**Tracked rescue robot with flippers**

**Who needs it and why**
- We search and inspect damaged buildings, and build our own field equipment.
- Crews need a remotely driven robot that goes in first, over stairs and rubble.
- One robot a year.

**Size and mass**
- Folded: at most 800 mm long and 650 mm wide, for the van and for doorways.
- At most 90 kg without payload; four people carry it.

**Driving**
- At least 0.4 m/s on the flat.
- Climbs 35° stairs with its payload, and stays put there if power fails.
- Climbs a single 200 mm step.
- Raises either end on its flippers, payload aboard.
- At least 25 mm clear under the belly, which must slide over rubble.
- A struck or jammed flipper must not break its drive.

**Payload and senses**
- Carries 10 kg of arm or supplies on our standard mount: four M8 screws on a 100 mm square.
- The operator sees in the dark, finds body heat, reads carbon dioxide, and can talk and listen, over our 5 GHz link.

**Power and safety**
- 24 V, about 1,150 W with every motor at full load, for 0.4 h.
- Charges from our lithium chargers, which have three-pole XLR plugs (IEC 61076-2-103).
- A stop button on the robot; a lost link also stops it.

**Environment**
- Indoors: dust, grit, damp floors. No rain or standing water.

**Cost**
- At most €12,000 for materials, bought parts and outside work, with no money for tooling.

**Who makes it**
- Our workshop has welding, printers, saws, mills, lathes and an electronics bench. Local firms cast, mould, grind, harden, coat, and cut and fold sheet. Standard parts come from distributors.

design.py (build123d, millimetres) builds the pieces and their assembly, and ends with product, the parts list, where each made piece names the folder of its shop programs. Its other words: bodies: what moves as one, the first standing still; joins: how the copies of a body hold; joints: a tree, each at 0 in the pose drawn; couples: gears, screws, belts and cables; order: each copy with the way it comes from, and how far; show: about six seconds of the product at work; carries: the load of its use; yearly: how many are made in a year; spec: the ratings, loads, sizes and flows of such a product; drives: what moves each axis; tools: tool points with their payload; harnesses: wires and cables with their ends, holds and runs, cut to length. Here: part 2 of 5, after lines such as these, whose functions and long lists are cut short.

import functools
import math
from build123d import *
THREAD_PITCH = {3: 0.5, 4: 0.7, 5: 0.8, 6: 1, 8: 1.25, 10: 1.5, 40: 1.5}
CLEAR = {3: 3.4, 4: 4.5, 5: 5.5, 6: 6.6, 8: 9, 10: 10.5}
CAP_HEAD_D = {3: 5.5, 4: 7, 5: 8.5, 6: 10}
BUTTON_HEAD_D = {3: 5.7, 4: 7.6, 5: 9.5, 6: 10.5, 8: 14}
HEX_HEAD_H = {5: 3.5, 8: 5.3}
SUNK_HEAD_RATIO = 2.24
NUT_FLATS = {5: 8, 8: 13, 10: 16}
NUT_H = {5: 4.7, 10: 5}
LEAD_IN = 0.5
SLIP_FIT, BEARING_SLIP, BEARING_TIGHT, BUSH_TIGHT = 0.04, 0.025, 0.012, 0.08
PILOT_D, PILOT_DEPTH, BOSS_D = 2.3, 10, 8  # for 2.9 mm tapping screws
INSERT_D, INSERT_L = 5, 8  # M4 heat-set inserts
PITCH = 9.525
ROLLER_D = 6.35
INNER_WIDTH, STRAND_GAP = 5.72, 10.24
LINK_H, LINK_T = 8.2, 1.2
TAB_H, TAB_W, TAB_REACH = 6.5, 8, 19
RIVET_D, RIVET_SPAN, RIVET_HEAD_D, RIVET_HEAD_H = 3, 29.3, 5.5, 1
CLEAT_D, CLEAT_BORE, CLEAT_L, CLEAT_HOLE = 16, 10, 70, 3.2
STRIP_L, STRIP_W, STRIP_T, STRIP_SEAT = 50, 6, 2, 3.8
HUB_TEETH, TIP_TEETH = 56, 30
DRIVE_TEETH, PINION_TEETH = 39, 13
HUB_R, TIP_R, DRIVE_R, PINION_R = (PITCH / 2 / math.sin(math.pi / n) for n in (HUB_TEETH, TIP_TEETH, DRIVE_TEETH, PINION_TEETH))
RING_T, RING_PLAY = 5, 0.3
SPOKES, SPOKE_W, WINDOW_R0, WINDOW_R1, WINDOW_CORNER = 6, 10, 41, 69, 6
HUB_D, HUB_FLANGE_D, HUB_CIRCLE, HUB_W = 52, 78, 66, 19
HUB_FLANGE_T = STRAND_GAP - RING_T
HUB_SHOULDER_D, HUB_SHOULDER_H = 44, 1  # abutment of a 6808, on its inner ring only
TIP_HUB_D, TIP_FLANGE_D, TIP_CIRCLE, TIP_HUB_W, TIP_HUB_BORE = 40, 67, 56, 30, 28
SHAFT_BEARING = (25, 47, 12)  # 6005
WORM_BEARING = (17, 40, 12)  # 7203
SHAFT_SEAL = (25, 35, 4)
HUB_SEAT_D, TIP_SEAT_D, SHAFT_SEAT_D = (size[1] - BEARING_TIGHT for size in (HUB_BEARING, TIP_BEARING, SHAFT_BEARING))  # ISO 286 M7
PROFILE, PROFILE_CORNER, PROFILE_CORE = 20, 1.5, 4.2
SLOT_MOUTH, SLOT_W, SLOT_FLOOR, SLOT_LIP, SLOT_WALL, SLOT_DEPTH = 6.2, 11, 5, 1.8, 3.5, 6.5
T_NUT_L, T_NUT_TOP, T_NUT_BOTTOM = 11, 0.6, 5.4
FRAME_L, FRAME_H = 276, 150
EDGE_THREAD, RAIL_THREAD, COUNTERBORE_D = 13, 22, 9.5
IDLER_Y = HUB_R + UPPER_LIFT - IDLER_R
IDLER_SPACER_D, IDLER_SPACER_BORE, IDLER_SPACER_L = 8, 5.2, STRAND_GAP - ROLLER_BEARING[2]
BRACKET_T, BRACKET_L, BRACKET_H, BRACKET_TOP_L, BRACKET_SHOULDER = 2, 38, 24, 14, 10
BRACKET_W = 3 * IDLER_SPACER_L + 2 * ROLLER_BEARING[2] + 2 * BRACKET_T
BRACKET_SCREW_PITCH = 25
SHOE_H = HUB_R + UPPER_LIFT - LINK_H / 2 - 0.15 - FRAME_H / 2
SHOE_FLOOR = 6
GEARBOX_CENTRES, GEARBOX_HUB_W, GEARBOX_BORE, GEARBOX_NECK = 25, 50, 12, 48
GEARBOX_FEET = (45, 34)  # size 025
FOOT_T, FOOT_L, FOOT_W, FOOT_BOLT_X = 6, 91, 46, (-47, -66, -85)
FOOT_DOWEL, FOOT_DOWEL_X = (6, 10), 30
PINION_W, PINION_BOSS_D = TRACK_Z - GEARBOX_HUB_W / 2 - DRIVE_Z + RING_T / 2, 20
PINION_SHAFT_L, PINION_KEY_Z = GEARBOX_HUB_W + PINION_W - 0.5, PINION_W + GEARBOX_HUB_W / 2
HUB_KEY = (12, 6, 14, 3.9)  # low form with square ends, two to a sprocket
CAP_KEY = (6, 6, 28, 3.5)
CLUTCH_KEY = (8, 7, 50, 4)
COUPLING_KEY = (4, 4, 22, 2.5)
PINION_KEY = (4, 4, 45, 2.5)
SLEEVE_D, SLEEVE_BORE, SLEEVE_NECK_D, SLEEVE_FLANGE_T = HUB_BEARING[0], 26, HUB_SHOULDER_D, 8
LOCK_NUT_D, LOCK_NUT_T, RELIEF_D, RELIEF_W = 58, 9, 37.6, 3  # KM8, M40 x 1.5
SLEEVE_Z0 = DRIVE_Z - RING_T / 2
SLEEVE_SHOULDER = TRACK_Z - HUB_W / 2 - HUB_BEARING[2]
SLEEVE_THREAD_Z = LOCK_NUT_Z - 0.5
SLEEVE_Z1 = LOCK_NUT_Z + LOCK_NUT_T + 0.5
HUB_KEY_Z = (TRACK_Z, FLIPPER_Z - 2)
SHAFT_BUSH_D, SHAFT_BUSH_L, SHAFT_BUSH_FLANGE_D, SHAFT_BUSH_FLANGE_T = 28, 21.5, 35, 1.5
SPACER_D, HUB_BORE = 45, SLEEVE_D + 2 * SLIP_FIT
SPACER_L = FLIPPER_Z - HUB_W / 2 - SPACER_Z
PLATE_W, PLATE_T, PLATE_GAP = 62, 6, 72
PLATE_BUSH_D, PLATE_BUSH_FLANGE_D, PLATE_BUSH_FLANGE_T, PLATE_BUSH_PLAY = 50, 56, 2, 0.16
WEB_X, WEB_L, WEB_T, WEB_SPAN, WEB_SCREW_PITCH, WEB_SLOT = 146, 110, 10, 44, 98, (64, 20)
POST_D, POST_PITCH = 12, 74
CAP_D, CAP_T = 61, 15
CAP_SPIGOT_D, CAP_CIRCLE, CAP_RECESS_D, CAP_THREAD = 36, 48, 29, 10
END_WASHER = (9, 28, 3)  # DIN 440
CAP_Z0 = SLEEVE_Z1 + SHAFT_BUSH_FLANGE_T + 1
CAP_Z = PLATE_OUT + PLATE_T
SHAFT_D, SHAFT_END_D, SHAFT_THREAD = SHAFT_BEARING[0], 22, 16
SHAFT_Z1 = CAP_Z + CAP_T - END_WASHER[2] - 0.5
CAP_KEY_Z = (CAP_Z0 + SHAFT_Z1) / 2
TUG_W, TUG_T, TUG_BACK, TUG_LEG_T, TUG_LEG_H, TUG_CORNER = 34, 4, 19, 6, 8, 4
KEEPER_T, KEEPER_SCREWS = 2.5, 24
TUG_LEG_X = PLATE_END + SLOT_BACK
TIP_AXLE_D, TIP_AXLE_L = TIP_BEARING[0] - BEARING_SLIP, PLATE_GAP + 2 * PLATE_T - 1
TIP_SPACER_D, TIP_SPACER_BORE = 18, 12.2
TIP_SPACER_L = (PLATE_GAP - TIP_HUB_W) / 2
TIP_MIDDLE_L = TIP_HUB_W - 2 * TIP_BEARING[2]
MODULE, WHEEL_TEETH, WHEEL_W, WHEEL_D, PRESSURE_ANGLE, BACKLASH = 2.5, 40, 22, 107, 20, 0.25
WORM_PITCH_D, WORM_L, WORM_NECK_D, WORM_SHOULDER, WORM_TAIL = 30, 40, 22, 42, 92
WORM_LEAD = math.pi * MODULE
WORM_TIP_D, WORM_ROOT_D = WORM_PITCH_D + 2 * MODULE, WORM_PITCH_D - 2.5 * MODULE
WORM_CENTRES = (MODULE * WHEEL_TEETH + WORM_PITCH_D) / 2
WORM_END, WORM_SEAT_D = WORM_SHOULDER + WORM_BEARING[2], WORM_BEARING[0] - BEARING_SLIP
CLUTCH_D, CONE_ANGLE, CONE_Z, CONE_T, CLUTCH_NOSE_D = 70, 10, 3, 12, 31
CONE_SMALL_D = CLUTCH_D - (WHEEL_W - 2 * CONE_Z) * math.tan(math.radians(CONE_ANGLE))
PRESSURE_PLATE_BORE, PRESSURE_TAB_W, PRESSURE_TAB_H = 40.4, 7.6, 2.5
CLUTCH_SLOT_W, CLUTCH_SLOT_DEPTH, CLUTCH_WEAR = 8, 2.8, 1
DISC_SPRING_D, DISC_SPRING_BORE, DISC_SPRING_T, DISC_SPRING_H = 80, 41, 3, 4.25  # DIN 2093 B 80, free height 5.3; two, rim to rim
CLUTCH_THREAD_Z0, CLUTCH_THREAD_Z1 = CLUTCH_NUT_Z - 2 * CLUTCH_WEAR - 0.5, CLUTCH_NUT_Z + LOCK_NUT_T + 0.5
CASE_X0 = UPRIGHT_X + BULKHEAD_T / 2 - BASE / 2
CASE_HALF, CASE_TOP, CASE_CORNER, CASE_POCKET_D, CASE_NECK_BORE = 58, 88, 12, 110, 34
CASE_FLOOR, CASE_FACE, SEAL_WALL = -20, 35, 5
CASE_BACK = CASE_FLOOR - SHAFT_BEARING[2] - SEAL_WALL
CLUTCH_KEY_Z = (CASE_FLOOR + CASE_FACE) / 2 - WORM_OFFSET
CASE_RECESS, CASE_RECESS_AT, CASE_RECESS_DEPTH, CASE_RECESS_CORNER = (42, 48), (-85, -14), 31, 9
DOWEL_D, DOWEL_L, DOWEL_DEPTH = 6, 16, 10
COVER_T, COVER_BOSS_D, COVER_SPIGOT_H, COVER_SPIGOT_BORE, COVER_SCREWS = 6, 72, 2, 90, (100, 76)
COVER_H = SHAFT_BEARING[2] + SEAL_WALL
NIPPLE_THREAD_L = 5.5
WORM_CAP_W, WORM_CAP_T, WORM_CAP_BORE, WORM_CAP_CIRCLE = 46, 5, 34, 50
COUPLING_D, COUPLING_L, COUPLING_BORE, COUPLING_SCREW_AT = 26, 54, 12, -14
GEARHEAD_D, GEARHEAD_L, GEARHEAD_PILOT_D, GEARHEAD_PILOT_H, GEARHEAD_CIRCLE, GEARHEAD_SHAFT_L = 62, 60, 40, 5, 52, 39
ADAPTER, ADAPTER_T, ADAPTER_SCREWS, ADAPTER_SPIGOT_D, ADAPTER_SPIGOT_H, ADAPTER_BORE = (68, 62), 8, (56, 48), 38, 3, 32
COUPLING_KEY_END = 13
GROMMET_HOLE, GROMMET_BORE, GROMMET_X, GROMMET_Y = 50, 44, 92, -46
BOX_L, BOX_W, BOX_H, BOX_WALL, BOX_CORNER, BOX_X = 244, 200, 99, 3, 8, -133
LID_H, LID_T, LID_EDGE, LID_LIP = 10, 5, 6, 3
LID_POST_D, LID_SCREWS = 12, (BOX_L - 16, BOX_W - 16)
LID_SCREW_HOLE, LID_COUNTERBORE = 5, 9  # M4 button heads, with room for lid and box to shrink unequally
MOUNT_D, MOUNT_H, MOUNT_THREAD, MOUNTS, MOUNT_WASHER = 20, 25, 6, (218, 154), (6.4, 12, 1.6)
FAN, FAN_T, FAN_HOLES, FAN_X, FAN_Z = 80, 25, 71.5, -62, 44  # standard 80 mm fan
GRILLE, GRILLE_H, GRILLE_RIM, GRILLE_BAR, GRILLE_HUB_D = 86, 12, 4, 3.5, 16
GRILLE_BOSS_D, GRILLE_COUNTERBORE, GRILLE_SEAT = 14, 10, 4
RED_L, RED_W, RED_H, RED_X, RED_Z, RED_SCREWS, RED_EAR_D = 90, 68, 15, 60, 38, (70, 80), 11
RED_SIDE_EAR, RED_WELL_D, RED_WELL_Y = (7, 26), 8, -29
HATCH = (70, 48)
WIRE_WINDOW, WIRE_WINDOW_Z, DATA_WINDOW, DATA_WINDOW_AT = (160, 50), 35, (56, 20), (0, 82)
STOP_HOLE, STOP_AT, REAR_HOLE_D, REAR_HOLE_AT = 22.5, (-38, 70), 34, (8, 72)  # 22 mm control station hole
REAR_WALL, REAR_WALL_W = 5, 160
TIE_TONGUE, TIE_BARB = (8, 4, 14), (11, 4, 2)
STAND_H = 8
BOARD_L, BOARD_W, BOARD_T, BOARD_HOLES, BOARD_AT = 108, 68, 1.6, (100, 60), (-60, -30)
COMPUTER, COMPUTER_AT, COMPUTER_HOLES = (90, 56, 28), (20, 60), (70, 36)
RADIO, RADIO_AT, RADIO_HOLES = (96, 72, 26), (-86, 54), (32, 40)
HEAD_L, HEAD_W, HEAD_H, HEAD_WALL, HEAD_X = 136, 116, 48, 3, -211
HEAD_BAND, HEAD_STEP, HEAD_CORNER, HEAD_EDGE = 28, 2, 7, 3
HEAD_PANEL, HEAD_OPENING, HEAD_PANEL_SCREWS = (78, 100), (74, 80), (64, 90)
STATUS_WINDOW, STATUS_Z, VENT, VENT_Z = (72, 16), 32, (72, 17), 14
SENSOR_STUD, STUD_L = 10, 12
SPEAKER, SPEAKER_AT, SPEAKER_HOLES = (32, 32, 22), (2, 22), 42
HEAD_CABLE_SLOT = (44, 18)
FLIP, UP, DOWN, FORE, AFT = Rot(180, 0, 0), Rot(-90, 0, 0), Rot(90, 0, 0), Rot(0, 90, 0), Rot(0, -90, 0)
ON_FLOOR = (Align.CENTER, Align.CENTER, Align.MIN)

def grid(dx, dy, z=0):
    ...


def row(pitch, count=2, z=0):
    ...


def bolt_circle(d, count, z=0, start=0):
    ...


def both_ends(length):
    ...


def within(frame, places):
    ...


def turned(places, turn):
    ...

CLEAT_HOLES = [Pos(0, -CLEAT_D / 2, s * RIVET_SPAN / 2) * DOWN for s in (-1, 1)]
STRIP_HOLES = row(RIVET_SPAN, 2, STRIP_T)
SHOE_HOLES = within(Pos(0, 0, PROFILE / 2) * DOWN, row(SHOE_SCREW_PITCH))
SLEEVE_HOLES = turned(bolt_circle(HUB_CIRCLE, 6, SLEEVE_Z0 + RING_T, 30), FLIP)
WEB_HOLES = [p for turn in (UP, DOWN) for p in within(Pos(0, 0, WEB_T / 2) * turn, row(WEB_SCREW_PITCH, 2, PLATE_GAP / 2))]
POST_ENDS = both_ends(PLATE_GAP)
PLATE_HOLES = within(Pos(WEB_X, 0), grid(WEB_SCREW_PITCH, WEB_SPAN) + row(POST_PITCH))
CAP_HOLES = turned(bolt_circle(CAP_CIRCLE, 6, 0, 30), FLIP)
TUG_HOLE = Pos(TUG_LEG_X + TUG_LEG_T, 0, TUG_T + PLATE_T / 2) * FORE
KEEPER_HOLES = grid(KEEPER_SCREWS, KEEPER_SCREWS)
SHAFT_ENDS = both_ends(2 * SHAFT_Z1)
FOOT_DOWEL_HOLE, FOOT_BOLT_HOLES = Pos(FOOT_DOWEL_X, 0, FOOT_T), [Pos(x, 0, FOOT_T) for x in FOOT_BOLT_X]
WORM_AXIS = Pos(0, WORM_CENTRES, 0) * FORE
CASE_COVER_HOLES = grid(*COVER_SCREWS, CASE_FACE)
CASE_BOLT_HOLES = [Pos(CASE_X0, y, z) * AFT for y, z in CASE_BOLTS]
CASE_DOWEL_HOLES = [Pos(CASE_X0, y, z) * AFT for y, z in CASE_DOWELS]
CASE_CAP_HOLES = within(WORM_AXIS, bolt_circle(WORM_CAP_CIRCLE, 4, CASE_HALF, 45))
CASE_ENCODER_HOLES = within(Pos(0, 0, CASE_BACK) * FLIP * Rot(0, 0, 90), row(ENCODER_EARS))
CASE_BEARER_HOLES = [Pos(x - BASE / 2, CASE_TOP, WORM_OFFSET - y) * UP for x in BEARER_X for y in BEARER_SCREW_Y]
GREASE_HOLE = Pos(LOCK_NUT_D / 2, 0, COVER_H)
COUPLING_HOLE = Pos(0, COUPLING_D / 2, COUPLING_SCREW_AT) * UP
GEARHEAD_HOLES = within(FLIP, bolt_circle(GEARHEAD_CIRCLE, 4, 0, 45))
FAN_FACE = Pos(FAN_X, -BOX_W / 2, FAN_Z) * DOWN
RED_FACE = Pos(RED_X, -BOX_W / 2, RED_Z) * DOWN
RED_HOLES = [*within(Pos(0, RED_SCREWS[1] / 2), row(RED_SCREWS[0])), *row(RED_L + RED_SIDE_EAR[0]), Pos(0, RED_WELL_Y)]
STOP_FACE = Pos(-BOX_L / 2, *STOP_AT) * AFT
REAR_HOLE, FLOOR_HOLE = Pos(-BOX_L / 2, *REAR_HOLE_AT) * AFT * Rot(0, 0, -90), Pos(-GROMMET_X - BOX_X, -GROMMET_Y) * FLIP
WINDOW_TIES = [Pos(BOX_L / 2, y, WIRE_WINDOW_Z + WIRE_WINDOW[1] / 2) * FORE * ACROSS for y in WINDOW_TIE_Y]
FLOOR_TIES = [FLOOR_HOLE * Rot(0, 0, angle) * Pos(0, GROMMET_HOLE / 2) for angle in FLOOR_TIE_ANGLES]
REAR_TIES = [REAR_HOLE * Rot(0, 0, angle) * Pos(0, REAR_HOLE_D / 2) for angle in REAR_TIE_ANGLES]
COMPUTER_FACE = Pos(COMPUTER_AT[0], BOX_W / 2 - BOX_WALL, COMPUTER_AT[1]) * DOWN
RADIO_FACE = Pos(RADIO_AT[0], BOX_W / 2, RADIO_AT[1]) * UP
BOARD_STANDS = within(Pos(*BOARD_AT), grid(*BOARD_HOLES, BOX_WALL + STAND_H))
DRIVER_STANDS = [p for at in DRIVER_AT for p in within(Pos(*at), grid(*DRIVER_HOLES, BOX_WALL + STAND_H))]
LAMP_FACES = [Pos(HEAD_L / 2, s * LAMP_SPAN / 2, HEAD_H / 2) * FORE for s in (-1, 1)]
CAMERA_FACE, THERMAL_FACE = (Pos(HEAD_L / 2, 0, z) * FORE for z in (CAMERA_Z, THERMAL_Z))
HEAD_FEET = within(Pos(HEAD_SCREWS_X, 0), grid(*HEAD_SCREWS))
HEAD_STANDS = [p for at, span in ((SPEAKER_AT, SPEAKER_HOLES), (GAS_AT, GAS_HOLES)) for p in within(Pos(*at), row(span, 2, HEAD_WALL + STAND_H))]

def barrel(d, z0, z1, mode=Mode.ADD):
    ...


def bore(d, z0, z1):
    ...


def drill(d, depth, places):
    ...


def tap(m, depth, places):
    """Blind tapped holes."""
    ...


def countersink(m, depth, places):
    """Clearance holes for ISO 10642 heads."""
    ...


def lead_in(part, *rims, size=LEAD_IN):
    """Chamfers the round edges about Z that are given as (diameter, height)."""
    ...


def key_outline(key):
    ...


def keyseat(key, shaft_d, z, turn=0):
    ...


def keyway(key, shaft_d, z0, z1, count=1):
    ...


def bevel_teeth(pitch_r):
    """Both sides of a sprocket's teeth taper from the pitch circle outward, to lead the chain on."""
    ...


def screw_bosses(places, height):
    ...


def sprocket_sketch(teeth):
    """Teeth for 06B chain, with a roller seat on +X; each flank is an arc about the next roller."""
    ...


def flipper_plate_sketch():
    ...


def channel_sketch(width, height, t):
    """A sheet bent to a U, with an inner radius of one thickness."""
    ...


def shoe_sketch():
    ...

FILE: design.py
def make_chain_shoe():
    with BuildPart() as shoe:
        extrude(shoe_sketch(), PROFILE)
        drill(CLEAR[5], SHOE_H, SHOE_HOLES)
        with Locations(*SHOE_HOLES):
            bore(COUNTERBORE_D, -SHOE_H, -SHOE_FLOOR)
    return shoe.part


def bracket_cheek_sketch():
    half = [(BRACKET_L / 2, 0), (BRACKET_L / 2, BRACKET_SHOULDER), (BRACKET_TOP_L / 2, BRACKET_H)]
    with BuildSketch() as cheek:
        Polygon(*half, *[(-x, y) for x, y in half[::-1]], align=None)
        fillet(cheek.vertices().group_by(Axis.Y)[-1], 2 * BRACKET_T)
        with Locations((0, IDLER_Y - FRAME_H / 2)):
            Circle(CLEAR[5] / 2, mode=Mode.SUBTRACT)
    return cheek.sketch


def make_idler_bracket():
    with BuildPart() as bracket:
        extrude(channel_sketch(BRACKET_W, BRACKET_H, BRACKET_T), BRACKET_L / 2, both=True)
        extrude(Plane.XZ * bracket_cheek_sketch(), BRACKET_W, both=True, mode=Mode.INTERSECT)
        drill(CLEAR[5], BRACKET_T, row(BRACKET_SCREW_PITCH, 2, BRACKET_T))
    return bracket.part


def tube(d, hole, length, edge=0.3):
    with BuildPart() as spacer:
        barrel(d, 0, length)
        bore(hole, 0, length)
        lead_in(spacer, (d, 0), (d, length), size=edge)
    return spacer.part


def make_idler_spacer():
    return tube(IDLER_SPACER_D, IDLER_SPACER_BORE, IDLER_SPACER_L)


def make_cleat():
    """A length of rubber hose, pierced on one side for two rivets."""
    with BuildPart() as cleat:
        Cylinder(CLEAT_D / 2, CLEAT_L)
        Hole(CLEAT_BORE / 2)
        drill(CLEAT_HOLE, CLEAT_D / 2, CLEAT_HOLES)
    return cleat.part


def make_cleat_strip():
    """Lies in the hose under both rivets, which would else tear out."""
    with BuildPart() as strip:
        Box(STRIP_L, STRIP_W, STRIP_T, align=ON_FLOOR)
        drill(CLEAT_HOLE, STRIP_T, STRIP_HOLES)
    return strip.part


# Corner hubs

def sprocket_ring_sketch():
    with BuildSketch() as windows:
        Circle(WINDOW_R1)
        Circle(WINDOW_R0, mode=Mode.SUBTRACT)
        with PolarLocations(WINDOW_R1, SPOKES):
            Rectangle(WINDOW_R1, SPOKE_W, mode=Mode.SUBTRACT)
        fillet(windows.vertices(), WINDOW_CORNER)
    return sprocket_sketch(HUB_TEETH) - windows.sketch


def make_sprocket_ring():
    with BuildPart() as ring:
        extrude(sprocket_ring_sketch(), RING_T)
        bore(HUB_D + RING_PLAY, 0, RING_T)
        bevel_teeth(HUB_R)
        countersink(5, RING_T, bolt_circle(HUB_CIRCLE, 3, RING_T))
        drill(CLEAR[5], RING_T, bolt_circle(HUB_CIRCLE, 3, RING_T, 60))
    return ring.part


def make_sprocket_hub():
    half = HUB_W / 2
    with BuildPart() as hub:
        Cylinder(HUB_SHOULDER_D / 2, HUB_W)
        Cylinder(HUB_D / 2, HUB_W - 2 * HUB_SHOULDER_H)
        Cylinder(HUB_FLANGE_D / 2, HUB_FLANGE_T)
        Hole(HUB_BORE / 2)
        lead_in(hub, *[(d, s * z) for d, z in ((HUB_D, half - HUB_SHOULDER_H), (HUB_BORE, half)) for s in (-1, 1)])
        keyway(HUB_KEY, SLEEVE_D, -half, half, 2)
        drill(5, HUB_FLANGE_T, bolt_circle(HUB_CIRCLE, 6, HUB_FLANGE_T / 2))
    return hub.part


def make_hub_sleeve():
    flange = SLEEVE_Z0 + RING_T
    with BuildPart() as sleeve:
        barrel(SLEEVE_D, SLEEVE_Z0, SLEEVE_Z1)
        barrel(HUB_FLANGE_D, flange, flange + SLEEVE_FLANGE_T)
        barrel(SLEEVE_NECK_D, flange, SLEEVE_SHOULDER)
        bore(SLEEVE_D, SLEEVE_THREAD_Z - RELIEF_W, SLEEVE_THREAD_Z)
        barrel(RELIEF_D, SLEEVE_THREAD_Z - RELIEF_W, SLEEVE_THREAD_Z)
        bore(SLEEVE_BORE, SLEEVE_Z0, SLEEVE_Z1)
        bore(SHAFT_BUSH_D, SLEEVE_Z0, SLEEVE_Z0 + SHAFT_BUSH_L)
        bore(SHAFT_BUSH_D, SLEEVE_Z1 - SHAFT_BUSH_L, SLEEVE_Z1)
        lead_in(sleeve, (SLEEVE_D, SLEEVE_Z0), (SHAFT_BUSH_D, SLEEVE_Z0), (SHAFT_BUSH_D, SLEEVE_Z1))
        lead_in(sleeve, (SLEEVE_D, SLEEVE_Z1), size=2 * LEAD_IN)
        for z in HUB_KEY_Z:
            for turn in (0, 180):
                keyseat(HUB_KEY, SLEEVE_D, z, turn)
        drill(5, SLEEVE_FLANGE_T, SLEEVE_HOLES)
    return sleeve.part


def make_hub_spacer():
    return tube(SPACER_D - PLATE_BUSH_PLAY, HUB_BORE, SPACER_L, LEAD_IN)


# Track drives

def make_drive_sprocket():
    with BuildPart() as sprocket:
        extrude(sprocket_sketch(DRIVE_TEETH), RING_T)
        bore(SLEEVE_D + RING_PLAY, 0, RING_T)
        bevel_teeth(DRIVE_R)
        drill(CLEAR[5], RING_T, bolt_circle(HUB_CIRCLE, 6, RING_T, 30))
    return sprocket.part


def make_pinion_shaft():
    d = GEARBOX_BORE - BEARING_SLIP
    with BuildPart() as shaft:
        extrude(sprocket_sketch(PINION_TEETH), RING_T)
        bevel_teeth(PINION_R)
        barrel(PINION_BOSS_D, 0, PINION_W)
        barrel(d, 0, PINION_SHAFT_L)
        lead_in(shaft, (d, PINION_SHAFT_L))
        keyseat(PINION_KEY, GEARBOX_BORE, PINION_KEY_Z)
        tap(4, EDGE_THREAD, [Pos(0, 0, PINION_SHAFT_L)])
    return shaft.part


def foot_sketch():
    with BuildSketch() as foot:
        RectangleRounded(FOOT_L, FOOT_W, FOOT_T)
        with Locations((FOOT_BOLT_X[-1] / 2, 0)):
            SlotCenterToCenter(-FOOT_BOLT_X[-1], PROFILE)
    return foot.sketch


def make_gearbox_foot():
    with BuildPart() as foot:
        extrude(foot_sketch(), FOOT_T)
        drill(CLEAR[5], FOOT_T, FOOT_BOLT_HOLES + grid(*GEARBOX_FEET, FOOT_T))
        drill(FOOT_DOWEL[0], FOOT_T, [FOOT_DOWEL_HOLE])
    return foot.part


# Flippers

def make_outer_plate():
    with BuildPart() as plate:
        extrude(flipper_plate_sketch(), PLATE_T)
        bore(CAP_SPIGOT_D + RING_PLAY, 0, PLATE_T)
        drill(CLEAR[5], PLATE_T, turned(PLATE_HOLES, FLIP) + CAP_HOLES)
    return plate.part


def make_inner_plate():
    with BuildPart() as plate:
        extrude(flipper_plate_sketch(), PLATE_T)
        bore(PLATE_BUSH_D, 0, PLATE_T)
        drill(CLEAR[5], PLATE_T, turned(PLATE_HOLES, FLIP))
    return plate.part


def make_plate_bush():
    d = PLATE_BUSH_D + BUSH_TIGHT
    with BuildPart() as bush:
        barrel(PLATE_BUSH_FLANGE_D, -PLATE_BUSH_FLANGE_T, 0)
        barrel(d, 0, PLATE_T + 1)
        bore(SPACER_D, -PLATE_BUSH_FLANGE_T, PLATE_T + 1)
        lead_in(bush, (d, PLATE_T + 1), (SPACER_D, PLATE_T + 1))
    return bush.part


def web_sketch(width=PLATE_GAP):
    with BuildSketch() as web:
        Rectangle(WEB_L, width)
        SlotOverall(*WEB_SLOT, mode=Mode.SUBTRACT)
    return web.sketch


def make_flipper_web():
    with BuildPart() as web:
        extrude(web_sketch(), WEB_T)
        tap(5, EDGE_THREAD, WEB_HOLES)
    return web.part


def make_flipper_post():
    with BuildPart() as post:
        Cylinder(POST_D / 2, PLATE_GAP)
        lead_in(post, (POST_D, -PLATE_GAP / 2), (POST_D, PLATE_GAP / 2))
        tap(5, EDGE_THREAD, POST_ENDS)
    return post.part


def make_hub_cap():
    z0 = CAP_Z0 - CAP_Z
    with BuildPart() as cap:
        barrel(CAP_D, 0, CAP_T)
        barrel(CAP_SPIGOT_D, z0, 0)
        bore(SHAFT_END_D, z0, CAP_T)
        bore(CAP_RECESS_D, CAP_T - END_WASHER[2], CAP_T)
        lead_in(cap, (CAP_SPIGOT_D, z0), (SHAFT_END_D, z0))
        lead_in(cap, (CAP_D, CAP_T), size=3 * LEAD_IN)
        keyway(CAP_KEY, SHAFT_END_D, z0, CAP_T, 2)
        tap(5, CAP_THREAD, CAP_HOLES)
    return cap.part


def make_flipper_shaft():
    body_d, end_d = SHAFT_D - BEARING_SLIP, SHAFT_END_D - SLIP_FIT
    with BuildPart() as shaft:
        barrel(body_d, -CAP_Z0, CAP_Z0)
        barrel(end_d, -SHAFT_Z1, SHAFT_Z1)
        lead_in(shaft, *[(d, s * z) for d, z in ((body_d, CAP_Z0), (end_d, SHAFT_Z1)) for s in (-1, 1)])
        for s in (-1, 1):
            for turn in (0, 180):
                keyseat(CAP_KEY, SHAFT_END_D, s * CAP_KEY_Z, turn)
        keyseat(CLUTCH_KEY, SHAFT_D, CLUTCH_KEY_Z)
        tap(8, SHAFT_THREAD, SHAFT_ENDS)
    return shaft.part


def make_tip_ring():
    with BuildPart() as ring:
        extrude(sprocket_sketch(TIP_TEETH), RING_T)
        bore(TIP_HUB_D + RING_PLAY, 0, RING_T)
        bevel_teeth(TIP_R)
        countersink(5, RING_T, bolt_circle(TIP_CIRCLE, 3, RING_T))
        drill(CLEAR[5], RING_T, bolt_circle(TIP_CIRCLE, 3, RING_T, 60))
    return ring.part


def make_tip_hub():
    with BuildPart() as hub:
        Cylinder(TIP_HUB_D / 2, TIP_HUB_W)
        Cylinder(TIP_FLANGE_D / 2, HUB_FLANGE_T)
        Hole(TIP_HUB_BORE / 2)
        for s in (-1, 1):
            bore(TIP_SEAT_D, s * TIP_MIDDLE_L / 2, s * TIP_HUB_W / 2)
            lead_in(hub, (TIP_HUB_D, s * TIP_HUB_W / 2), (TIP_SEAT_D, s * TIP_HUB_W / 2))
        drill(5, HUB_FLANGE_T, bolt_circle(TIP_CIRCLE, 6, HUB_FLANGE_T / 2))
    return hub.part


def make_tip_axle():
    with BuildPart() as axle:
        Cylinder(TIP_AXLE_D / 2, TIP_AXLE_L)
        lead_in(axle, (TIP_AXLE_D, -TIP_AXLE_L / 2), (TIP_AXLE_D, TIP_AXLE_L / 2))
        tap(8, SHAFT_THREAD, both_ends(TIP_AXLE_L))
    return axle.part


def make_tip_spacer():
    return tube(TIP_SPACER_D, TIP_SPACER_BORE, TIP_SPACER_L)


def make_bearing_spacer():
    return tube(TIP_SPACER_D, TIP_SPACER_BORE, TIP_MIDDLE_L)


def tug_sketch():
    with BuildSketch() as tug:
        with Locations((-TUG_BACK, 0)):
            Rectangle(TUG_BACK + TUG_LEG_X + TUG_LEG_T, TUG_W, align=(Align.MIN, Align.CENTER))
        fillet(tug.vertices().group_by(Axis.X)[0], TUG_CORNER)
    return tug.sketch


def make_chain_tug():
    """Its leg reaches round the plate's end; a screw in the leg bears there and draws the tip axle outward."""
    with BuildPart() as tug:
        extrude(tug_sketch(), TUG_T)
        with Locations((TUG_LEG_X, 0, TUG_T)):
            Box(TUG_LEG_T, TUG_W, TUG_LEG_H, align=(Align.MIN, Align.CENTER, Align.MIN))
        bore(CLEAR[8], 0, TUG_T)
        drill(5, TUG_LEG_T, [TUG_HOLE])
        drill(4, TUG_T, within(FLIP, KEEPER_HOLES))
    return tug.part


def keeper_sketch():
    with BuildSketch() as keeper:
        RectangleRounded(TUG_W, TUG_W, TUG_CORNER)
        for turn in (0, 30):
            RegularPolygon(NUT_FLATS[8] / 2 + RING_PLAY, 6, major_radius=False, rotation=turn, mode=Mode.SUBTRACT)
        with Locations(*KEEPER_HOLES):
            Circle(CLEAR[4] / 2, mode=Mode.SUBTRACT)
    return keeper.sketch


def make_bolt_keeper():
    """Screwed to a tug; its twelve-point hole keeps the tip bolt from turning."""
    with BuildPart() as keeper:
        extrude(keeper_sketch(), KEEPER_T)
    return keeper.part


# Flipper drives

def case_sketch():
    with BuildSketch() as case:
        with Locations((CASE_X0, -CASE_HALF)):
            Rectangle(CASE_HALF - CASE_X0, CASE_HALF + CASE_TOP, align=Align.MIN)
        fillet(case.vertices().group_by(Axis.X)[-1].sort_by(Axis.Y)[0], CASE_CORNER)
    return case.sketch


def case_recess_sketch():
    with BuildSketch() as recess:
        with Locations(CASE_RECESS_AT):
            RectangleRounded(*CASE_RECESS, CASE_RECESS_CORNER)
    return recess.sketch


def make_worm_case():
    with BuildPart() as case:
        extrude(Pos(0, 0, CASE_BACK) * case_sketch(), CASE_FACE - CASE_BACK)
        for z in (CASE_BACK, CASE_FACE - CASE_RECESS_DEPTH):
            extrude(Pos(0, 0, z) * case_recess_sketch(), CASE_RECESS_DEPTH, mode=Mode.SUBTRACT)
        bore(CASE_POCKET_D, CASE_FLOOR, CASE_FACE)
        bore(SHAFT_SEAT_D, CASE_BACK + SEAL_WALL, CASE_FLOOR)
        bore(SHAFT_SEAL[1], CASE_BACK, CASE_FLOOR)
        lead_in(case, (CASE_POCKET_D, CASE_FACE), (SHAFT_SEAT_D, CASE_FLOOR), (SHAFT_SEAL[1], CASE_BACK))
        with Locations(WORM_AXIS):
            bore(WORM_BEARING[1], -WORM_END, CASE_HALF)
            bore(CASE_NECK_BORE, CASE_X0, -WORM_END)
        tap(5, EDGE_THREAD, CASE_COVER_HOLES + CASE_BEARER_HOLES)
        tap(6, EDGE_THREAD, CASE_BOLT_HOLES)
        tap(4, CAP_THREAD, CASE_CAP_HOLES + CASE_ENCODER_HOLES)
        drill(DOWEL_D, DOWEL_DEPTH, CASE_DOWEL_HOLES)
        drill(DOWEL_D - 0.2, DOWEL_DEPTH + 1, CASE_DOWEL_HOLES)
    return case.part


def cover_sketch():
    with BuildSketch() as cover:
        RectangleRounded(2 * CASE_HALF, 2 * CASE_HALF, CASE_CORNER)
    return cover.sketch


def make_case_cover():
    spigot = CASE_POCKET_D - 2 * SLIP_FIT
    with BuildPart() as cover:
        extrude(cover_sketch(), COVER_T)
        barrel(COVER_BOSS_D, 0, COVER_H)
        barrel(spigot, -COVER_SPIGOT_H, 0)
        bore(COVER_SPIGOT_BORE, -COVER_SPIGOT_H, 0)
        bore(SHAFT_SEAT_D, 0, SHAFT_BEARING[2])
        bore(SHAFT_SEAL[1], 0, COVER_H)
        lead_in(cover, (spigot, -COVER_SPIGOT_H), (SHAFT_SEAT_D, 0), (SHAFT_SEAL[1], COVER_H))
        drill(CLEAR[5], COVER_T, grid(*COVER_SCREWS, COVER_T))
        drill(6, CAP_THREAD, [GREASE_HOLE])
        drill(6 - THREAD_PITCH[6], COVER_H, [GREASE_HOLE])
    return cover.part


def worm_gap(d):
    """The width of the worm's groove at a diameter."""
    return WORM_LEAD / 2 + (d - WORM_PITCH_D) * math.tan(math.radians(PRESSURE_ANGLE))


def make_worm():
    """One right-hand start; its groove faces -Y at the middle."""
    flank = [(d / 2, worm_gap(d) / 2) for d in (WORM_ROOT_D, WORM_TIP_D + 1)]
    with BuildPart() as groove:
        with BuildLine() as turn:
            Helix(WORM_LEAD, WORM_LEAD, WORM_PITCH_D / 2)
        with BuildSketch(Plane.XZ):
            Polygon(*[(r, -z) for r, z in flank], *flank[::-1], align=None)
        sweep(path=turn.line, is_frenet=True)
    tail_d = COUPLING_BORE - SLIP_FIT
    with BuildPart() as worm:
        Cylinder(WORM_TIP_D / 2, WORM_L, rotation=(0, 0, 45))
        for k in range(-3, 3):
            add(Pos(0, 0, k * WORM_LEAD) * Rot(0, 0, -90) * groove.part, mode=Mode.SUBTRACT)
        barrel(WORM_NECK_D, -WORM_SHOULDER, WORM_SHOULDER)
        barrel(WORM_SEAT_D, -WORM_END, WORM_END)
        barrel(tail_d, -WORM_TAIL, 0)
        lead_in(worm, (tail_d, -WORM_TAIL), (WORM_SEAT_D, -WORM_END), (WORM_SEAT_D, WORM_END))
        keyseat(COUPLING_KEY, COUPLING_BORE, COUPLING_KEY_END - WORM_TAIL)
    return worm.part


def wheel_flank(y, z, side):
    """The point of a wheel tooth that the worm's flank touches with its point y below its axis and z beside it."""
    r, pitch_r, rise = math.hypot(y, z), WORM_PITCH_D / 2, WORM_LEAD / math.tau
    x = side * (WORM_LEAD - worm_gap(2 * r) + BACKLASH) / 2 - rise * math.atan2(z, y)
    slope = rise * z / r ** 2 - side * math.tan(math.radians(PRESSURE_ANGLE)) * y / r
    contact = (pitch_r - y) / slope
    return Vector(contact, WORM_CENTRES - y).rotate(Axis.Z, math.degrees((contact - x) / (WORM_CENTRES - pitch_r)))


def wheel_gap_sketch(z):
    """A section through the tooth gap on +Y."""
    floor = math.sqrt((WORM_TIP_D / 2 + MODULE / 4) ** 2 - z ** 2)
    mouth = WORM_CENTRES - WHEEL_D / 2 - LEAD_IN
    left, right = ([wheel_flank(floor + (mouth - floor) * k / 4, z, side) for k in range(5)] for side in (-1, 1))
    with BuildSketch(Plane.XY.offset(z)) as gap:
        with BuildLine():
            Spline(left[0], (left[0] + right[0]).normalized() * (WORM_CENTRES - floor), right[0])
            Spline(*right)
            Line(right[-1], left[-1])
            Spline(*left[::-1])
        make_face()
    return gap.sketch


def clutch_cone(side, mode=Mode.ADD):
    """A cone with its rim, on one side of the wheel."""
    corners = [(0, CONE_Z), (CONE_SMALL_D / 2, CONE_Z), (CLUTCH_D / 2, WHEEL_W / 2), (CLUTCH_D / 2, CONE_Z + CONE_T), (0, CONE_Z + CONE_T)]
    with BuildSketch(Plane.XZ) as section:
        Polygon(*[(r, side * z) for r, z in corners[::side]], align=None)
    revolve(section.sketch, mode=mode)


def make_worm_wheel():
    """Throated, so that each tooth wraps the worm and bears along a line; one tooth stands on +Y."""
    with BuildPart() as gap:
        loft([wheel_gap_sketch((WHEEL_W / 2 + LEAD_IN) * k / 3) for k in range(-3, 4)])
    with BuildPart() as wheel:
        Cylinder(WHEEL_D / 2, WHEEL_W)
        Torus(WORM_CENTRES, WORM_PITCH_D / 2 - MODULE, mode=Mode.SUBTRACT)
        Hole(CONE_SMALL_D / 2)
        for side in (-1, 1):
            clutch_cone(side, Mode.SUBTRACT)
        add([place * gap.part for place in bolt_circle(0, WHEEL_TEETH, 0, 180 / WHEEL_TEETH)], clean=False, mode=Mode.SUBTRACT)
    return wheel.part


def clutch_slot_sketch(turn):
    with BuildSketch(Plane(Rot(0, 0, turn) * Pos(SLEEVE_D / 2 - CLUTCH_SLOT_DEPTH, 0, CASE_FACE) * FORE)) as slot:
        SlotCenterToCenter(2 * (CASE_FACE - CONE_Z + CLUTCH_WEAR), CLUTCH_SLOT_W)
    return slot.sketch


def make_clutch_hub():
    seat_d = SLEEVE_D - SLIP_FIT
    with BuildPart() as hub:
        barrel(seat_d, -CONE_Z, CLUTCH_THREAD_Z0 - RELIEF_W)
        barrel(seat_d, CLUTCH_THREAD_Z0, CLUTCH_THREAD_Z1)
        barrel(RELIEF_D, -CONE_Z, CLUTCH_THREAD_Z0)
        clutch_cone(-1)
        barrel(CLUTCH_NOSE_D, CASE_FLOOR, CASE_FACE)
        bore(SHAFT_D, CASE_FLOOR, CASE_FACE)
        lead_in(hub, (SHAFT_D, CASE_FLOOR), (SHAFT_D, CASE_FACE))
        lead_in(hub, (seat_d, CLUTCH_THREAD_Z1), size=2 * LEAD_IN)
        keyway(CLUTCH_KEY, SHAFT_D, CASE_FLOOR, CASE_FACE)
        for turn in (90, -90):
            extrude(clutch_slot_sketch(turn), CLUTCH_SLOT_DEPTH, mode=Mode.SUBTRACT)
    return hub.part


def pressure_plate_hole_sketch():
    with BuildSketch() as hole:
        Circle(PRESSURE_PLATE_BORE / 2)
        with PolarLocations(SLEEVE_D / 2, 2, 90):
            Rectangle(2 * PRESSURE_TAB_H, PRESSURE_TAB_W, mode=Mode.SUBTRACT)
    return hole.sketch


def make_pressure_plate():
    """The sliding cone; its two tabs run in the hub's slots."""
    with BuildPart() as plate:
        clutch_cone(1)
        extrude(pressure_plate_hole_sketch(), CONE_Z + CONE_T, mode=Mode.SUBTRACT)
    return plate.part


def worm_cap_sketch():
    with BuildSketch() as cap:
        RectangleRounded(WORM_CAP_W, WORM_CAP_W, WORM_CAP_T)
    return cap.sketch

def make_worm_cap():
    spigot, z0 = WORM_BEARING[1] - 2 * SLIP_FIT, WORM_END - CASE_HALF
    with BuildPart() as cap:
        extrude(worm_cap_sketch(), WORM_CAP_T)
        barrel(spigot, z0, 0)
        bore(WORM_CAP_BORE, z0, z0 / 2)
        lead_in(cap, (spigot, z0))
        drill(CLEAR[4], WORM_CAP_T, bolt_circle(WORM_CAP_CIRCLE, 4, WORM_CAP_T, 45))
    return cap.part


def make_coupling():
    with BuildPart() as coupling:
        Cylinder(COUPLING_D / 2, COUPLING_L)
        Hole(COUPLING_BORE / 2)
        lead_in(coupling, *[(d, s * COUPLING_L / 2) for d in (COUPLING_D, COUPLING_BORE) for s in (-1, 1)])
        keyway(COUPLING_KEY, COUPLING_BORE, -COUPLING_L / 2, COUPLING_L / 2)
        drill(5, COUPLING_D / 2, [COUPLING_HOLE])
    return coupling.part


def adapter_sketch():
    with BuildSketch() as adapter:
        RectangleRounded(*ADAPTER, (ADAPTER[0] - ADAPTER_SCREWS[0]) / 2)
    return adapter.sketch


def make_motor_adapter():
    """Comes off the bulkhead with the gearmotor, while the worm case stays."""
    spigot = ADAPTER_SPIGOT_D - SLIP_FIT
    with BuildPart() as adapter:
        extrude(adapter_sketch(), ADAPTER_T)
        barrel(spigot, -ADAPTER_SPIGOT_H, 0)
        Hole(ADAPTER_BORE / 2)
        bore(GEARHEAD_PILOT_D, ADAPTER_T - GEARHEAD_PILOT_H - 0.5, ADAPTER_T)
        lead_in(adapter, (spigot, -ADAPTER_SPIGOT_H), (GEARHEAD_PILOT_D, ADAPTER_T))
        countersink(5, ADAPTER_T, GEARHEAD_HOLES)
        drill(CLEAR[5], ADAPTER_T, grid(*ADAPTER_SCREWS, ADAPTER_T))
    return adapter.part


# White box

def make_electronics_box():
    with BuildPart() as box:
        with BuildSketch():
            RectangleRounded(BOX_L, BOX_W, BOX_CORNER)
        extrude(amount=BOX_H)
        with BuildSketch(Plane.XY.offset(BOX_WALL)):
            RectangleRounded(BOX_L - 2 * BOX_WALL, BOX_W - 2 * BOX_WALL, BOX_CORNER - BOX_WALL)
            with Locations(*grid(*LID_SCREWS)):
                Circle(LID_POST_D / 2, mode=Mode.SUBTRACT)
        extrude(amount=BOX_H, mode=Mode.SUBTRACT)
        with Locations((REAR_WALL / 2 - BOX_L / 2, 0)):
            Box(REAR_WALL, REAR_WALL_W, BOX_H - LID_LIP - 1, align=ON_FLOOR)
        drill(INSERT_D, INSERT_L + 2, grid(*LID_SCREWS, BOX_H))
        for size, z in ((TIE_TONGUE, 0), (TIE_BARB, TIE_BARB[2] - TIE_TONGUE[2])):
            with Locations(*turned(WINDOW_TIES + FLOOR_TIES + REAR_TIES, Pos(0, 0.2, z))):
                Box(*size, align=(Align.CENTER, Align.MIN, Align.MAX))
        # Floor: rubber mounts, cable way, stands
        drill(CLEAR[6], BOX_WALL, grid(*MOUNTS, BOX_WALL))
        drill(GROMMET_HOLE, BOX_WALL, [FLOOR_HOLE])
        screw_bosses(BOARD_STANDS + DRIVER_STANDS, STAND_H)
        # Right wall: fan and service hatch
        drill(FAN - 4, BOX_WALL, [FAN_FACE])
        drill(CLEAR[5], BOX_WALL, within(FAN_FACE, grid(FAN_HOLES, FAN_HOLES)))
        with BuildSketch(Plane(RED_FACE)):
            RectangleRounded(*HATCH, BOX_CORNER)
        extrude(amount=-BOX_WALL, mode=Mode.SUBTRACT)
        screw_bosses(within(RED_FACE, RED_HOLES), BOX_WALL + STAND_H)
        # Front wall: ways for the wires and the cooling air
        with BuildSketch(Plane.YZ.offset(BOX_L / 2)):
            with Locations((0, WIRE_WINDOW_Z)):
                RectangleRounded(*WIRE_WINDOW, BOX_CORNER)
            with Locations(DATA_WINDOW_AT):
                RectangleRounded(*DATA_WINDOW, BOX_WALL)
        extrude(amount=-BOX_WALL, mode=Mode.SUBTRACT)
        # Rear wall: stop button and the head's cables; left wall: computer and radio
        drill(STOP_HOLE, REAR_WALL, [STOP_FACE])
        drill(REAR_HOLE_D, REAR_WALL, [REAR_HOLE])
        drill(CLEAR[3], BOX_WALL, within(COMPUTER_FACE, grid(*COMPUTER_HOLES)) + within(RADIO_FACE, grid(*RADIO_HOLES)))
    return box.part


def make_box_lid():
    inside = (BOX_L - 2 * BOX_WALL - 0.6, BOX_W - 2 * BOX_WALL - 0.6)
    with BuildPart() as lid:
        with BuildSketch():
            RectangleRounded(BOX_L, BOX_W, BOX_CORNER)
        extrude(amount=LID_H)
        fillet(lid.edges().group_by(Axis.Z)[-1], LID_EDGE)
        with BuildSketch():
            Rectangle(*inside)
            with Locations(*grid(*LID_SCREWS)):
                Rectangle(LID_POST_D + 2, LID_POST_D + 2, mode=Mode.SUBTRACT)
        extrude(amount=-LID_LIP)
        with BuildSketch(Plane.XY.offset(LID_H - LID_T)):
            Rectangle(inside[0] - 4, inside[1] - 4)
            with Locations(*grid(*LID_SCREWS)):
                Rectangle(LID_POST_D + 2, LID_POST_D + 2, mode=Mode.SUBTRACT)
        extrude(amount=-LID_H, mode=Mode.SUBTRACT)
        with Locations(*grid(*LID_SCREWS, LID_H)):
            CounterBoreHole(LID_SCREW_HOLE / 2, LID_COUNTERBORE / 2, LID_H / 2)
        screw_bosses(within(Pos(HEAD_X - BOX_X, 0, LID_H), HEAD_FEET), PILOT_DEPTH + 1)
    return lid.part


def make_fan_grille():
    opening = GRILLE - 2 * GRILLE_RIM
    with BuildPart() as grille:
        with BuildSketch():
            RectangleRounded(GRILLE, GRILLE, GRILLE_RIM)
            Rectangle(opening, opening, mode=Mode.SUBTRACT)
            with Locations(*grid(FAN_HOLES, FAN_HOLES)):
                Circle(GRILLE_BOSS_D / 2)
        extrude(amount=GRILLE_H)
        with BuildSketch(Plane.XY.offset(GRILLE_H)):
            Circle(GRILLE_HUB_D / 2)
            for angle in (0, 90):
                Rectangle(opening, GRILLE_BAR, rotation=angle)
                Rectangle(FAN_HOLES * math.sqrt(2), GRILLE_BAR, rotation=angle + 45)
        extrude(amount=-BOX_WALL)
        with Locations(*grid(FAN_HOLES, FAN_HOLES, GRILLE_H)):
            CounterBoreHole(CLEAR[5] / 2, GRILLE_COUNTERBORE / 2, GRILLE_H - GRILLE_SEAT)
    return grille.part


def make_service_cover():
    well = Pos(0, RED_WELL_Y - RED_WELL_D / 2)
    with BuildPart() as cover:
        with BuildSketch():
            RectangleRounded(RED_L, RED_W, BOX_CORNER - BOX_WALL)
        extrude(amount=RED_H)
        fillet(cover.edges().group_by(Axis.Z)[-1], BOX_WALL)
        with BuildSketch():
            with Locations(*[p * Pos(0, -RED_EAR_D / 2) for p in RED_HOLES[:2]]):
                SlotCenterToCenter(RED_EAR_D, RED_EAR_D, rotation=90)
            RectangleRounded(RED_L + 2 * RED_SIDE_EAR[0] + 2, RED_SIDE_EAR[1], BOX_CORNER - BOX_WALL)
        extrude(amount=BOX_WALL)
        with BuildSketch():
            RectangleRounded(RED_L - 2 * BOX_WALL, RED_W - 2 * BOX_WALL, BOX_WALL)
            with Locations(well):
                SlotCenterToCenter(RED_WELL_D, RED_WELL_D + 2 * BOX_WALL, rotation=90, mode=Mode.SUBTRACT)
        extrude(amount=RED_H - BOX_WALL, mode=Mode.SUBTRACT)
        with BuildSketch(Plane.XY.offset(BOX_WALL)):
            with Locations(well):
                SlotCenterToCenter(RED_WELL_D, RED_WELL_D, rotation=90)
        extrude(amount=RED_H, mode=Mode.SUBTRACT)
        with BuildSketch(Plane.XY.offset(RED_H)):
            RectangleRounded(*HATCH, BOX_CORNER)
        extrude(amount=-1, mode=Mode.SUBTRACT)
        drill(CLEAR[3], BOX_WALL, within(Pos(0, 0, BOX_WALL), RED_HOLES))
    return cover.part


def make_controller_board():
    with BuildPart() as board:
        Box(BOARD_L, BOARD_W, BOARD_T, align=ON_FLOOR)
        drill(3.2, BOARD_T, grid(*BOARD_HOLES, BOARD_T))
    return board.part


# Blue sensor head

def make_head_shell():
    waist_w, waist_h = HEAD_W - 2 * HEAD_STEP, HEAD_H - HEAD_STEP
    with BuildPart() as shell:
        with BuildSketch(Plane.YZ.offset(HEAD_L / 2 - HEAD_BAND)):
            RectangleRounded(HEAD_W, HEAD_H, HEAD_CORNER, align=(Align.CENTER, Align.MIN))
        extrude(amount=HEAD_BAND)
        fillet(shell.edges().group_by(Axis.X)[-1], HEAD_EDGE)
        mirror(about=Plane.YZ)
        with BuildSketch(Plane.YZ):
            RectangleRounded(waist_w, waist_h, HEAD_CORNER - HEAD_STEP, align=(Align.CENTER, Align.MIN))
        extrude(amount=HEAD_L / 2 - HEAD_BAND, both=True)
        with BuildSketch(Plane.YZ):
            with Locations((0, waist_h / 2)):
                RectangleRounded(waist_w - 2 * HEAD_WALL, waist_h - 2 * HEAD_WALL, HEAD_STEP)
        extrude(amount=HEAD_L / 2 - HEAD_WALL, both=True, mode=Mode.SUBTRACT)
        with BuildSketch(Plane.XY.offset(waist_h)):
            RectangleRounded(*HEAD_OPENING, HEAD_WALL)
        extrude(amount=-HEAD_WALL, mode=Mode.SUBTRACT)
        screw_bosses(grid(*HEAD_PANEL_SCREWS, waist_h), PILOT_DEPTH + 1)
        screw_bosses(HEAD_STANDS, STAND_H)
        drill(CLEAR[3], HEAD_WALL, within(Pos(0, 0, HEAD_WALL), HEAD_FEET))
        drill(CLEAR[SENSOR_STUD], HEAD_WALL, [*LAMP_FACES, CAMERA_FACE, THERMAL_FACE])
        # Right wall: openings behind the status window and the gas sensor's vent
        with BuildSketch(Plane.XZ.offset(waist_w / 2)):
            for (length, height), z in ((STATUS_WINDOW, STATUS_Z), (VENT, VENT_Z)):
                with Locations((0, z)):
                    Rectangle(length - 2 * HEAD_WALL, height - 2 * HEAD_WALL)
        extrude(amount=-HEAD_WALL, mode=Mode.SUBTRACT)
        with BuildSketch(Plane.YZ.offset(-HEAD_L / 2)):
            with Locations((0, HEAD_H / 2)):
                SlotOverall(*HEAD_CABLE_SLOT)
        extrude(amount=HEAD_WALL, mode=Mode.SUBTRACT)
    return shell.part


def make_head_panel():
    """Slotted over the loudspeaker."""
    with BuildPart() as panel:
        with BuildSketch():
            RectangleRounded(*HEAD_PANEL, HEAD_WALL)
            with Locations(*grid(*HEAD_PANEL_SCREWS)):
                Circle(CLEAR[3] / 2, mode=Mode.SUBTRACT)
            with Locations(*within(Pos(*SPEAKER_AT), row(3 * HEAD_STEP, 5))):
                SlotOverall(SPEAKER[1], HEAD_STEP, rotation=90, mode=Mode.SUBTRACT)
        extrude(amount=HEAD_STEP)
    return panel.part


def make_status_window():
    with BuildPart() as window:
        with BuildSketch():
            RectangleRounded(*STATUS_WINDOW, HEAD_STEP)
        extrude(amount=HEAD_STEP)
    return window.part


def make_vent_plate():
    with BuildPart() as plate:
        with BuildSketch():
            RectangleRounded(*VENT, HEAD_STEP)
            with Locations(*row(3 * HEAD_STEP, 10)):
                SlotOverall(VENT[1] - 2 * HEAD_WALL, HEAD_STEP, rotation=90, mode=Mode.SUBTRACT)
        extrude(amount=HEAD_STEP)
    return plate.part


# Standard parts

def hexagon_sketch(flats):
    with BuildSketch() as hexagon:
        RegularPolygon(flats / 2, 6, major_radius=False)
    return hexagon.sketch


def hex_socket(flats, top, depth):
    extrude(Pos(0, 0, top) * hexagon_sketch(flats), -depth, mode=Mode.SUBTRACT)


@functools.cache
def make_screw(name):
    """A screw by its name, such as ISO4762 M5x16."""
    kind, size = name.split()
    m, length = (float(v) for v in size.lstrip("M").split("x"))
    with BuildPart() as screw:
        barrel(m, -length, 0)
        lead_in(screw, (m, -length), size=0.1 * m)
        if kind == "ISO4762":
            barrel(CAP_HEAD_D[m], 0, m)
            lead_in(screw, (CAP_HEAD_D[m], m), size=0.1 * m)
            hex_socket(0.8 * m, m, 0.55 * m)
        elif kind == "ISO7380":
            r = BUTTON_HEAD_D[m] / 2
            with BuildSketch(Plane.XZ):
                with BuildLine():
                    rim = Polyline((0.4 * m, 0.55 * m), (0, 0.55 * m), (0, 0), (r, 0), (r, 0.08 * m))
                    RadiusArc(rim @ 1, rim @ 0, -1.2 * m)
                make_face()
            revolve()
            hex_socket(0.6 * m, 0.55 * m, 0.4 * m)
        elif kind == "ISO10642":
            r = SUNK_HEAD_RATIO * m / 2
            Cone(m / 2, r, r - m / 2, align=(Align.CENTER, Align.CENTER, Align.MAX))
            hex_socket(0.6 * m, 0, 0.4 * m)
        elif kind == "ISO4017":
            extrude(hexagon_sketch(NUT_FLATS[m]), HEX_HEAD_H[m])
        elif kind == "ISO4026":
            hex_socket(0.5 * m, 0, 0.5 * m)
        else:
            barrel(1.9 * m, 0, 0.8 * m)
            lead_in(screw, (1.9 * m, 0.8 * m), size=0.3 * m)
            with Locations(*bolt_circle(0, 4, 0.8 * m)[:2]):
                Box(m, 0.25 * m, m, mode=Mode.SUBTRACT)
    return screw.part


@functools.cache
def make_nut(m):
    with BuildPart() as nut:
        extrude(hexagon_sketch(NUT_FLATS[m]), NUT_H[m])
        bore(m, 0, NUT_H[m])
    return nut.part


def make_nylon_insert_nut(m):
    with BuildPart() as nut:
        extrude(hexagon_sketch(NUT_FLATS[m]), NUT_H[m])
        barrel(1.5 * m, 0, NUT_H[m] + 0.3 * m)
        Hole(m / 2)
    return nut.part


def make_washer(hole, d, t):
    with BuildPart() as washer:
        barrel(d, 0, t)
        bore(hole, 0, t)
    return washer.part


def make_t_nut(m):
    """Lies in a slot whose face is at z = 0."""
    half = [(2.95, T_NUT_TOP), (2.95, SLOT_LIP), (5, SLOT_LIP), (5, SLOT_WALL), (3.1, T_NUT_BOTTOM)]
    with BuildPart() as nut:
        with BuildSketch(Plane.YZ):
            Polygon(*[(-y, -z) for y, z in half], *[(y, -z) for y, z in half[::-1]], align=None)
        extrude(amount=T_NUT_L / 2, both=True)
        bore(m, -T_NUT_BOTTOM, 0)
    return nut.part


def make_lock_nut():
    with BuildPart() as nut:
        barrel(LOCK_NUT_D, 0, LOCK_NUT_T)
        bore(SLEEVE_D, 0, LOCK_NUT_T)
        lead_in(nut, (LOCK_NUT_D, LOCK_NUT_T), size=2)
        with Locations(*bolt_circle(LOCK_NUT_D, 4)):
            Box(5, 6, LOCK_NUT_T, align=ON_FLOOR, mode=Mode.SUBTRACT)
    return nut.part


def make_insert():
    with BuildPart() as insert:
        barrel(INSERT_D, -INSERT_L, 0)
        bore(4, -INSERT_L, 0)
    return insert.part


def make_dowel(d, length):
    with BuildPart() as dowel:
        barrel(d, 0, length)
        lead_in(dowel, (d, 0), (d, length))
    return dowel.part


def make_grease_nipple():
    with BuildPart() as nipple:
        barrel(6, -NIPPLE_THREAD_L, 0)
        extrude(hexagon_sketch(7), 3)
        barrel(4.5, 3, 7)
        barrel(6.5, 7, 10)
        lead_in(nipple, (6.5, 7), (6.5, 10), size=0.9)
        Hole(1)
    return nipple.part


def make_key(key):
    with BuildPart() as feather:
        extrude(key_outline(key), key[1])
    return feather.part


def make_hub_key():
    with BuildPart() as feather:
        Box(HUB_KEY[2], *HUB_KEY[:2], align=ON_FLOOR)
    return feather.part


def race_d(bearing):
    return bearing[0] + 0.32 * (bearing[1] - bearing[0])


def make_inner_ring(bearing):
    return make_washer(bearing[0], race_d(bearing), bearing[2])


def make_outer_ring(bearing):
    # Balls, cage and seals are drawn solid with this ring
    hole, d, width = bearing
    with BuildPart() as ring:
        barrel(d, 0, width)
        bore(race_d(bearing) + 0.1, 0, width)
        for z in (0, width):
            bore(d - 0.3 * (d - hole), z - 0.3, z + 0.3)
    return ring.part


def make_shaft_seal():
    hole, d, width = SHAFT_D - BEARING_SLIP, *SHAFT_SEAL[1:]
    with BuildPart() as seal:
        with BuildSketch(Plane.XZ):
            Polygon((hole / 2, 0.5), (hole / 2 + 1, 0.5), (hole / 2 + 2, width - 1), (d / 2 - 1.2, width - 1), (d / 2 - 1.2, 0),
                    (d / 2, 0), (d / 2, width), (hole / 2 + 1, width), (hole / 2, 1.2), align=None)
        revolve()
    return seal.part


def make_shaft_bush():
    with BuildPart() as bush:
        barrel(SHAFT_BUSH_FLANGE_D, 0, SHAFT_BUSH_FLANGE_T)
        barrel(SHAFT_BUSH_D + BUSH_TIGHT, SHAFT_BUSH_FLANGE_T - SHAFT_BUSH_L, 0)
        Hole((SHAFT_D + SLIP_FIT) / 2)
    return bush.part


def make_disc_spring():
    rise = DISC_SPRING_H - DISC_SPRING_T
    with BuildPart() as spring:
        with BuildSketch(Plane.XZ):
            Polygon((DISC_SPRING_BORE / 2, rise), (DISC_SPRING_D / 2 - 1, 0), (DISC_SPRING_D / 2, 0), (DISC_SPRING_D / 2, DISC_SPRING_T),
                    (DISC_SPRING_BORE / 2 + 1, DISC_SPRING_H), (DISC_SPRING_BORE / 2, DISC_SPRING_H), align=None)
        revolve()
    return spring.part


# Chains

def inner_link(strands):
    half = ((strands - 1) * STRAND_GAP + INNER_WIDTH) / 2
    with BuildPart() as link:
        with BuildSketch():
            SlotCenterToCenter(PITCH, LINK_H)
        extrude(amount=half + LINK_T, both=True)
        with Locations(*within(FORE, row(STRAND_GAP, strands))):
            Box(INNER_WIDTH, LINK_H, 2 * PITCH, mode=Mode.SUBTRACT)
        with Locations(*row(PITCH)):
            Cylinder(ROLLER_D / 2, 2 * half)
    return link.part


def outer_link(strands):
    """On the two-strand chain each plate has a tab for a cleat."""
    face = ((strands - 1) * STRAND_GAP + INNER_WIDTH) / 2 + LINK_T
    with BuildPart() as link:
        with BuildSketch(Plane.XY.offset(face)):
            SlotCenterToCenter(PITCH, LINK_H - 0.6)
        extrude(amount=LINK_T)
        if strands == 2:
            with Locations((0, TAB_H, face)):
                Box(TAB_W, TAB_H, LINK_T, align=(Align.CENTER, Align.MAX, Align.MIN))
                Box(TAB_W, LINK_T, TAB_REACH - face, align=(Align.CENTER, Align.MAX, Align.MIN))
            drill(CLEAT_HOLE, LINK_T, [Pos(0, TAB_H, RIVET_SPAN / 2) * UP])
        mirror(about=Plane.XY)
    return link.part
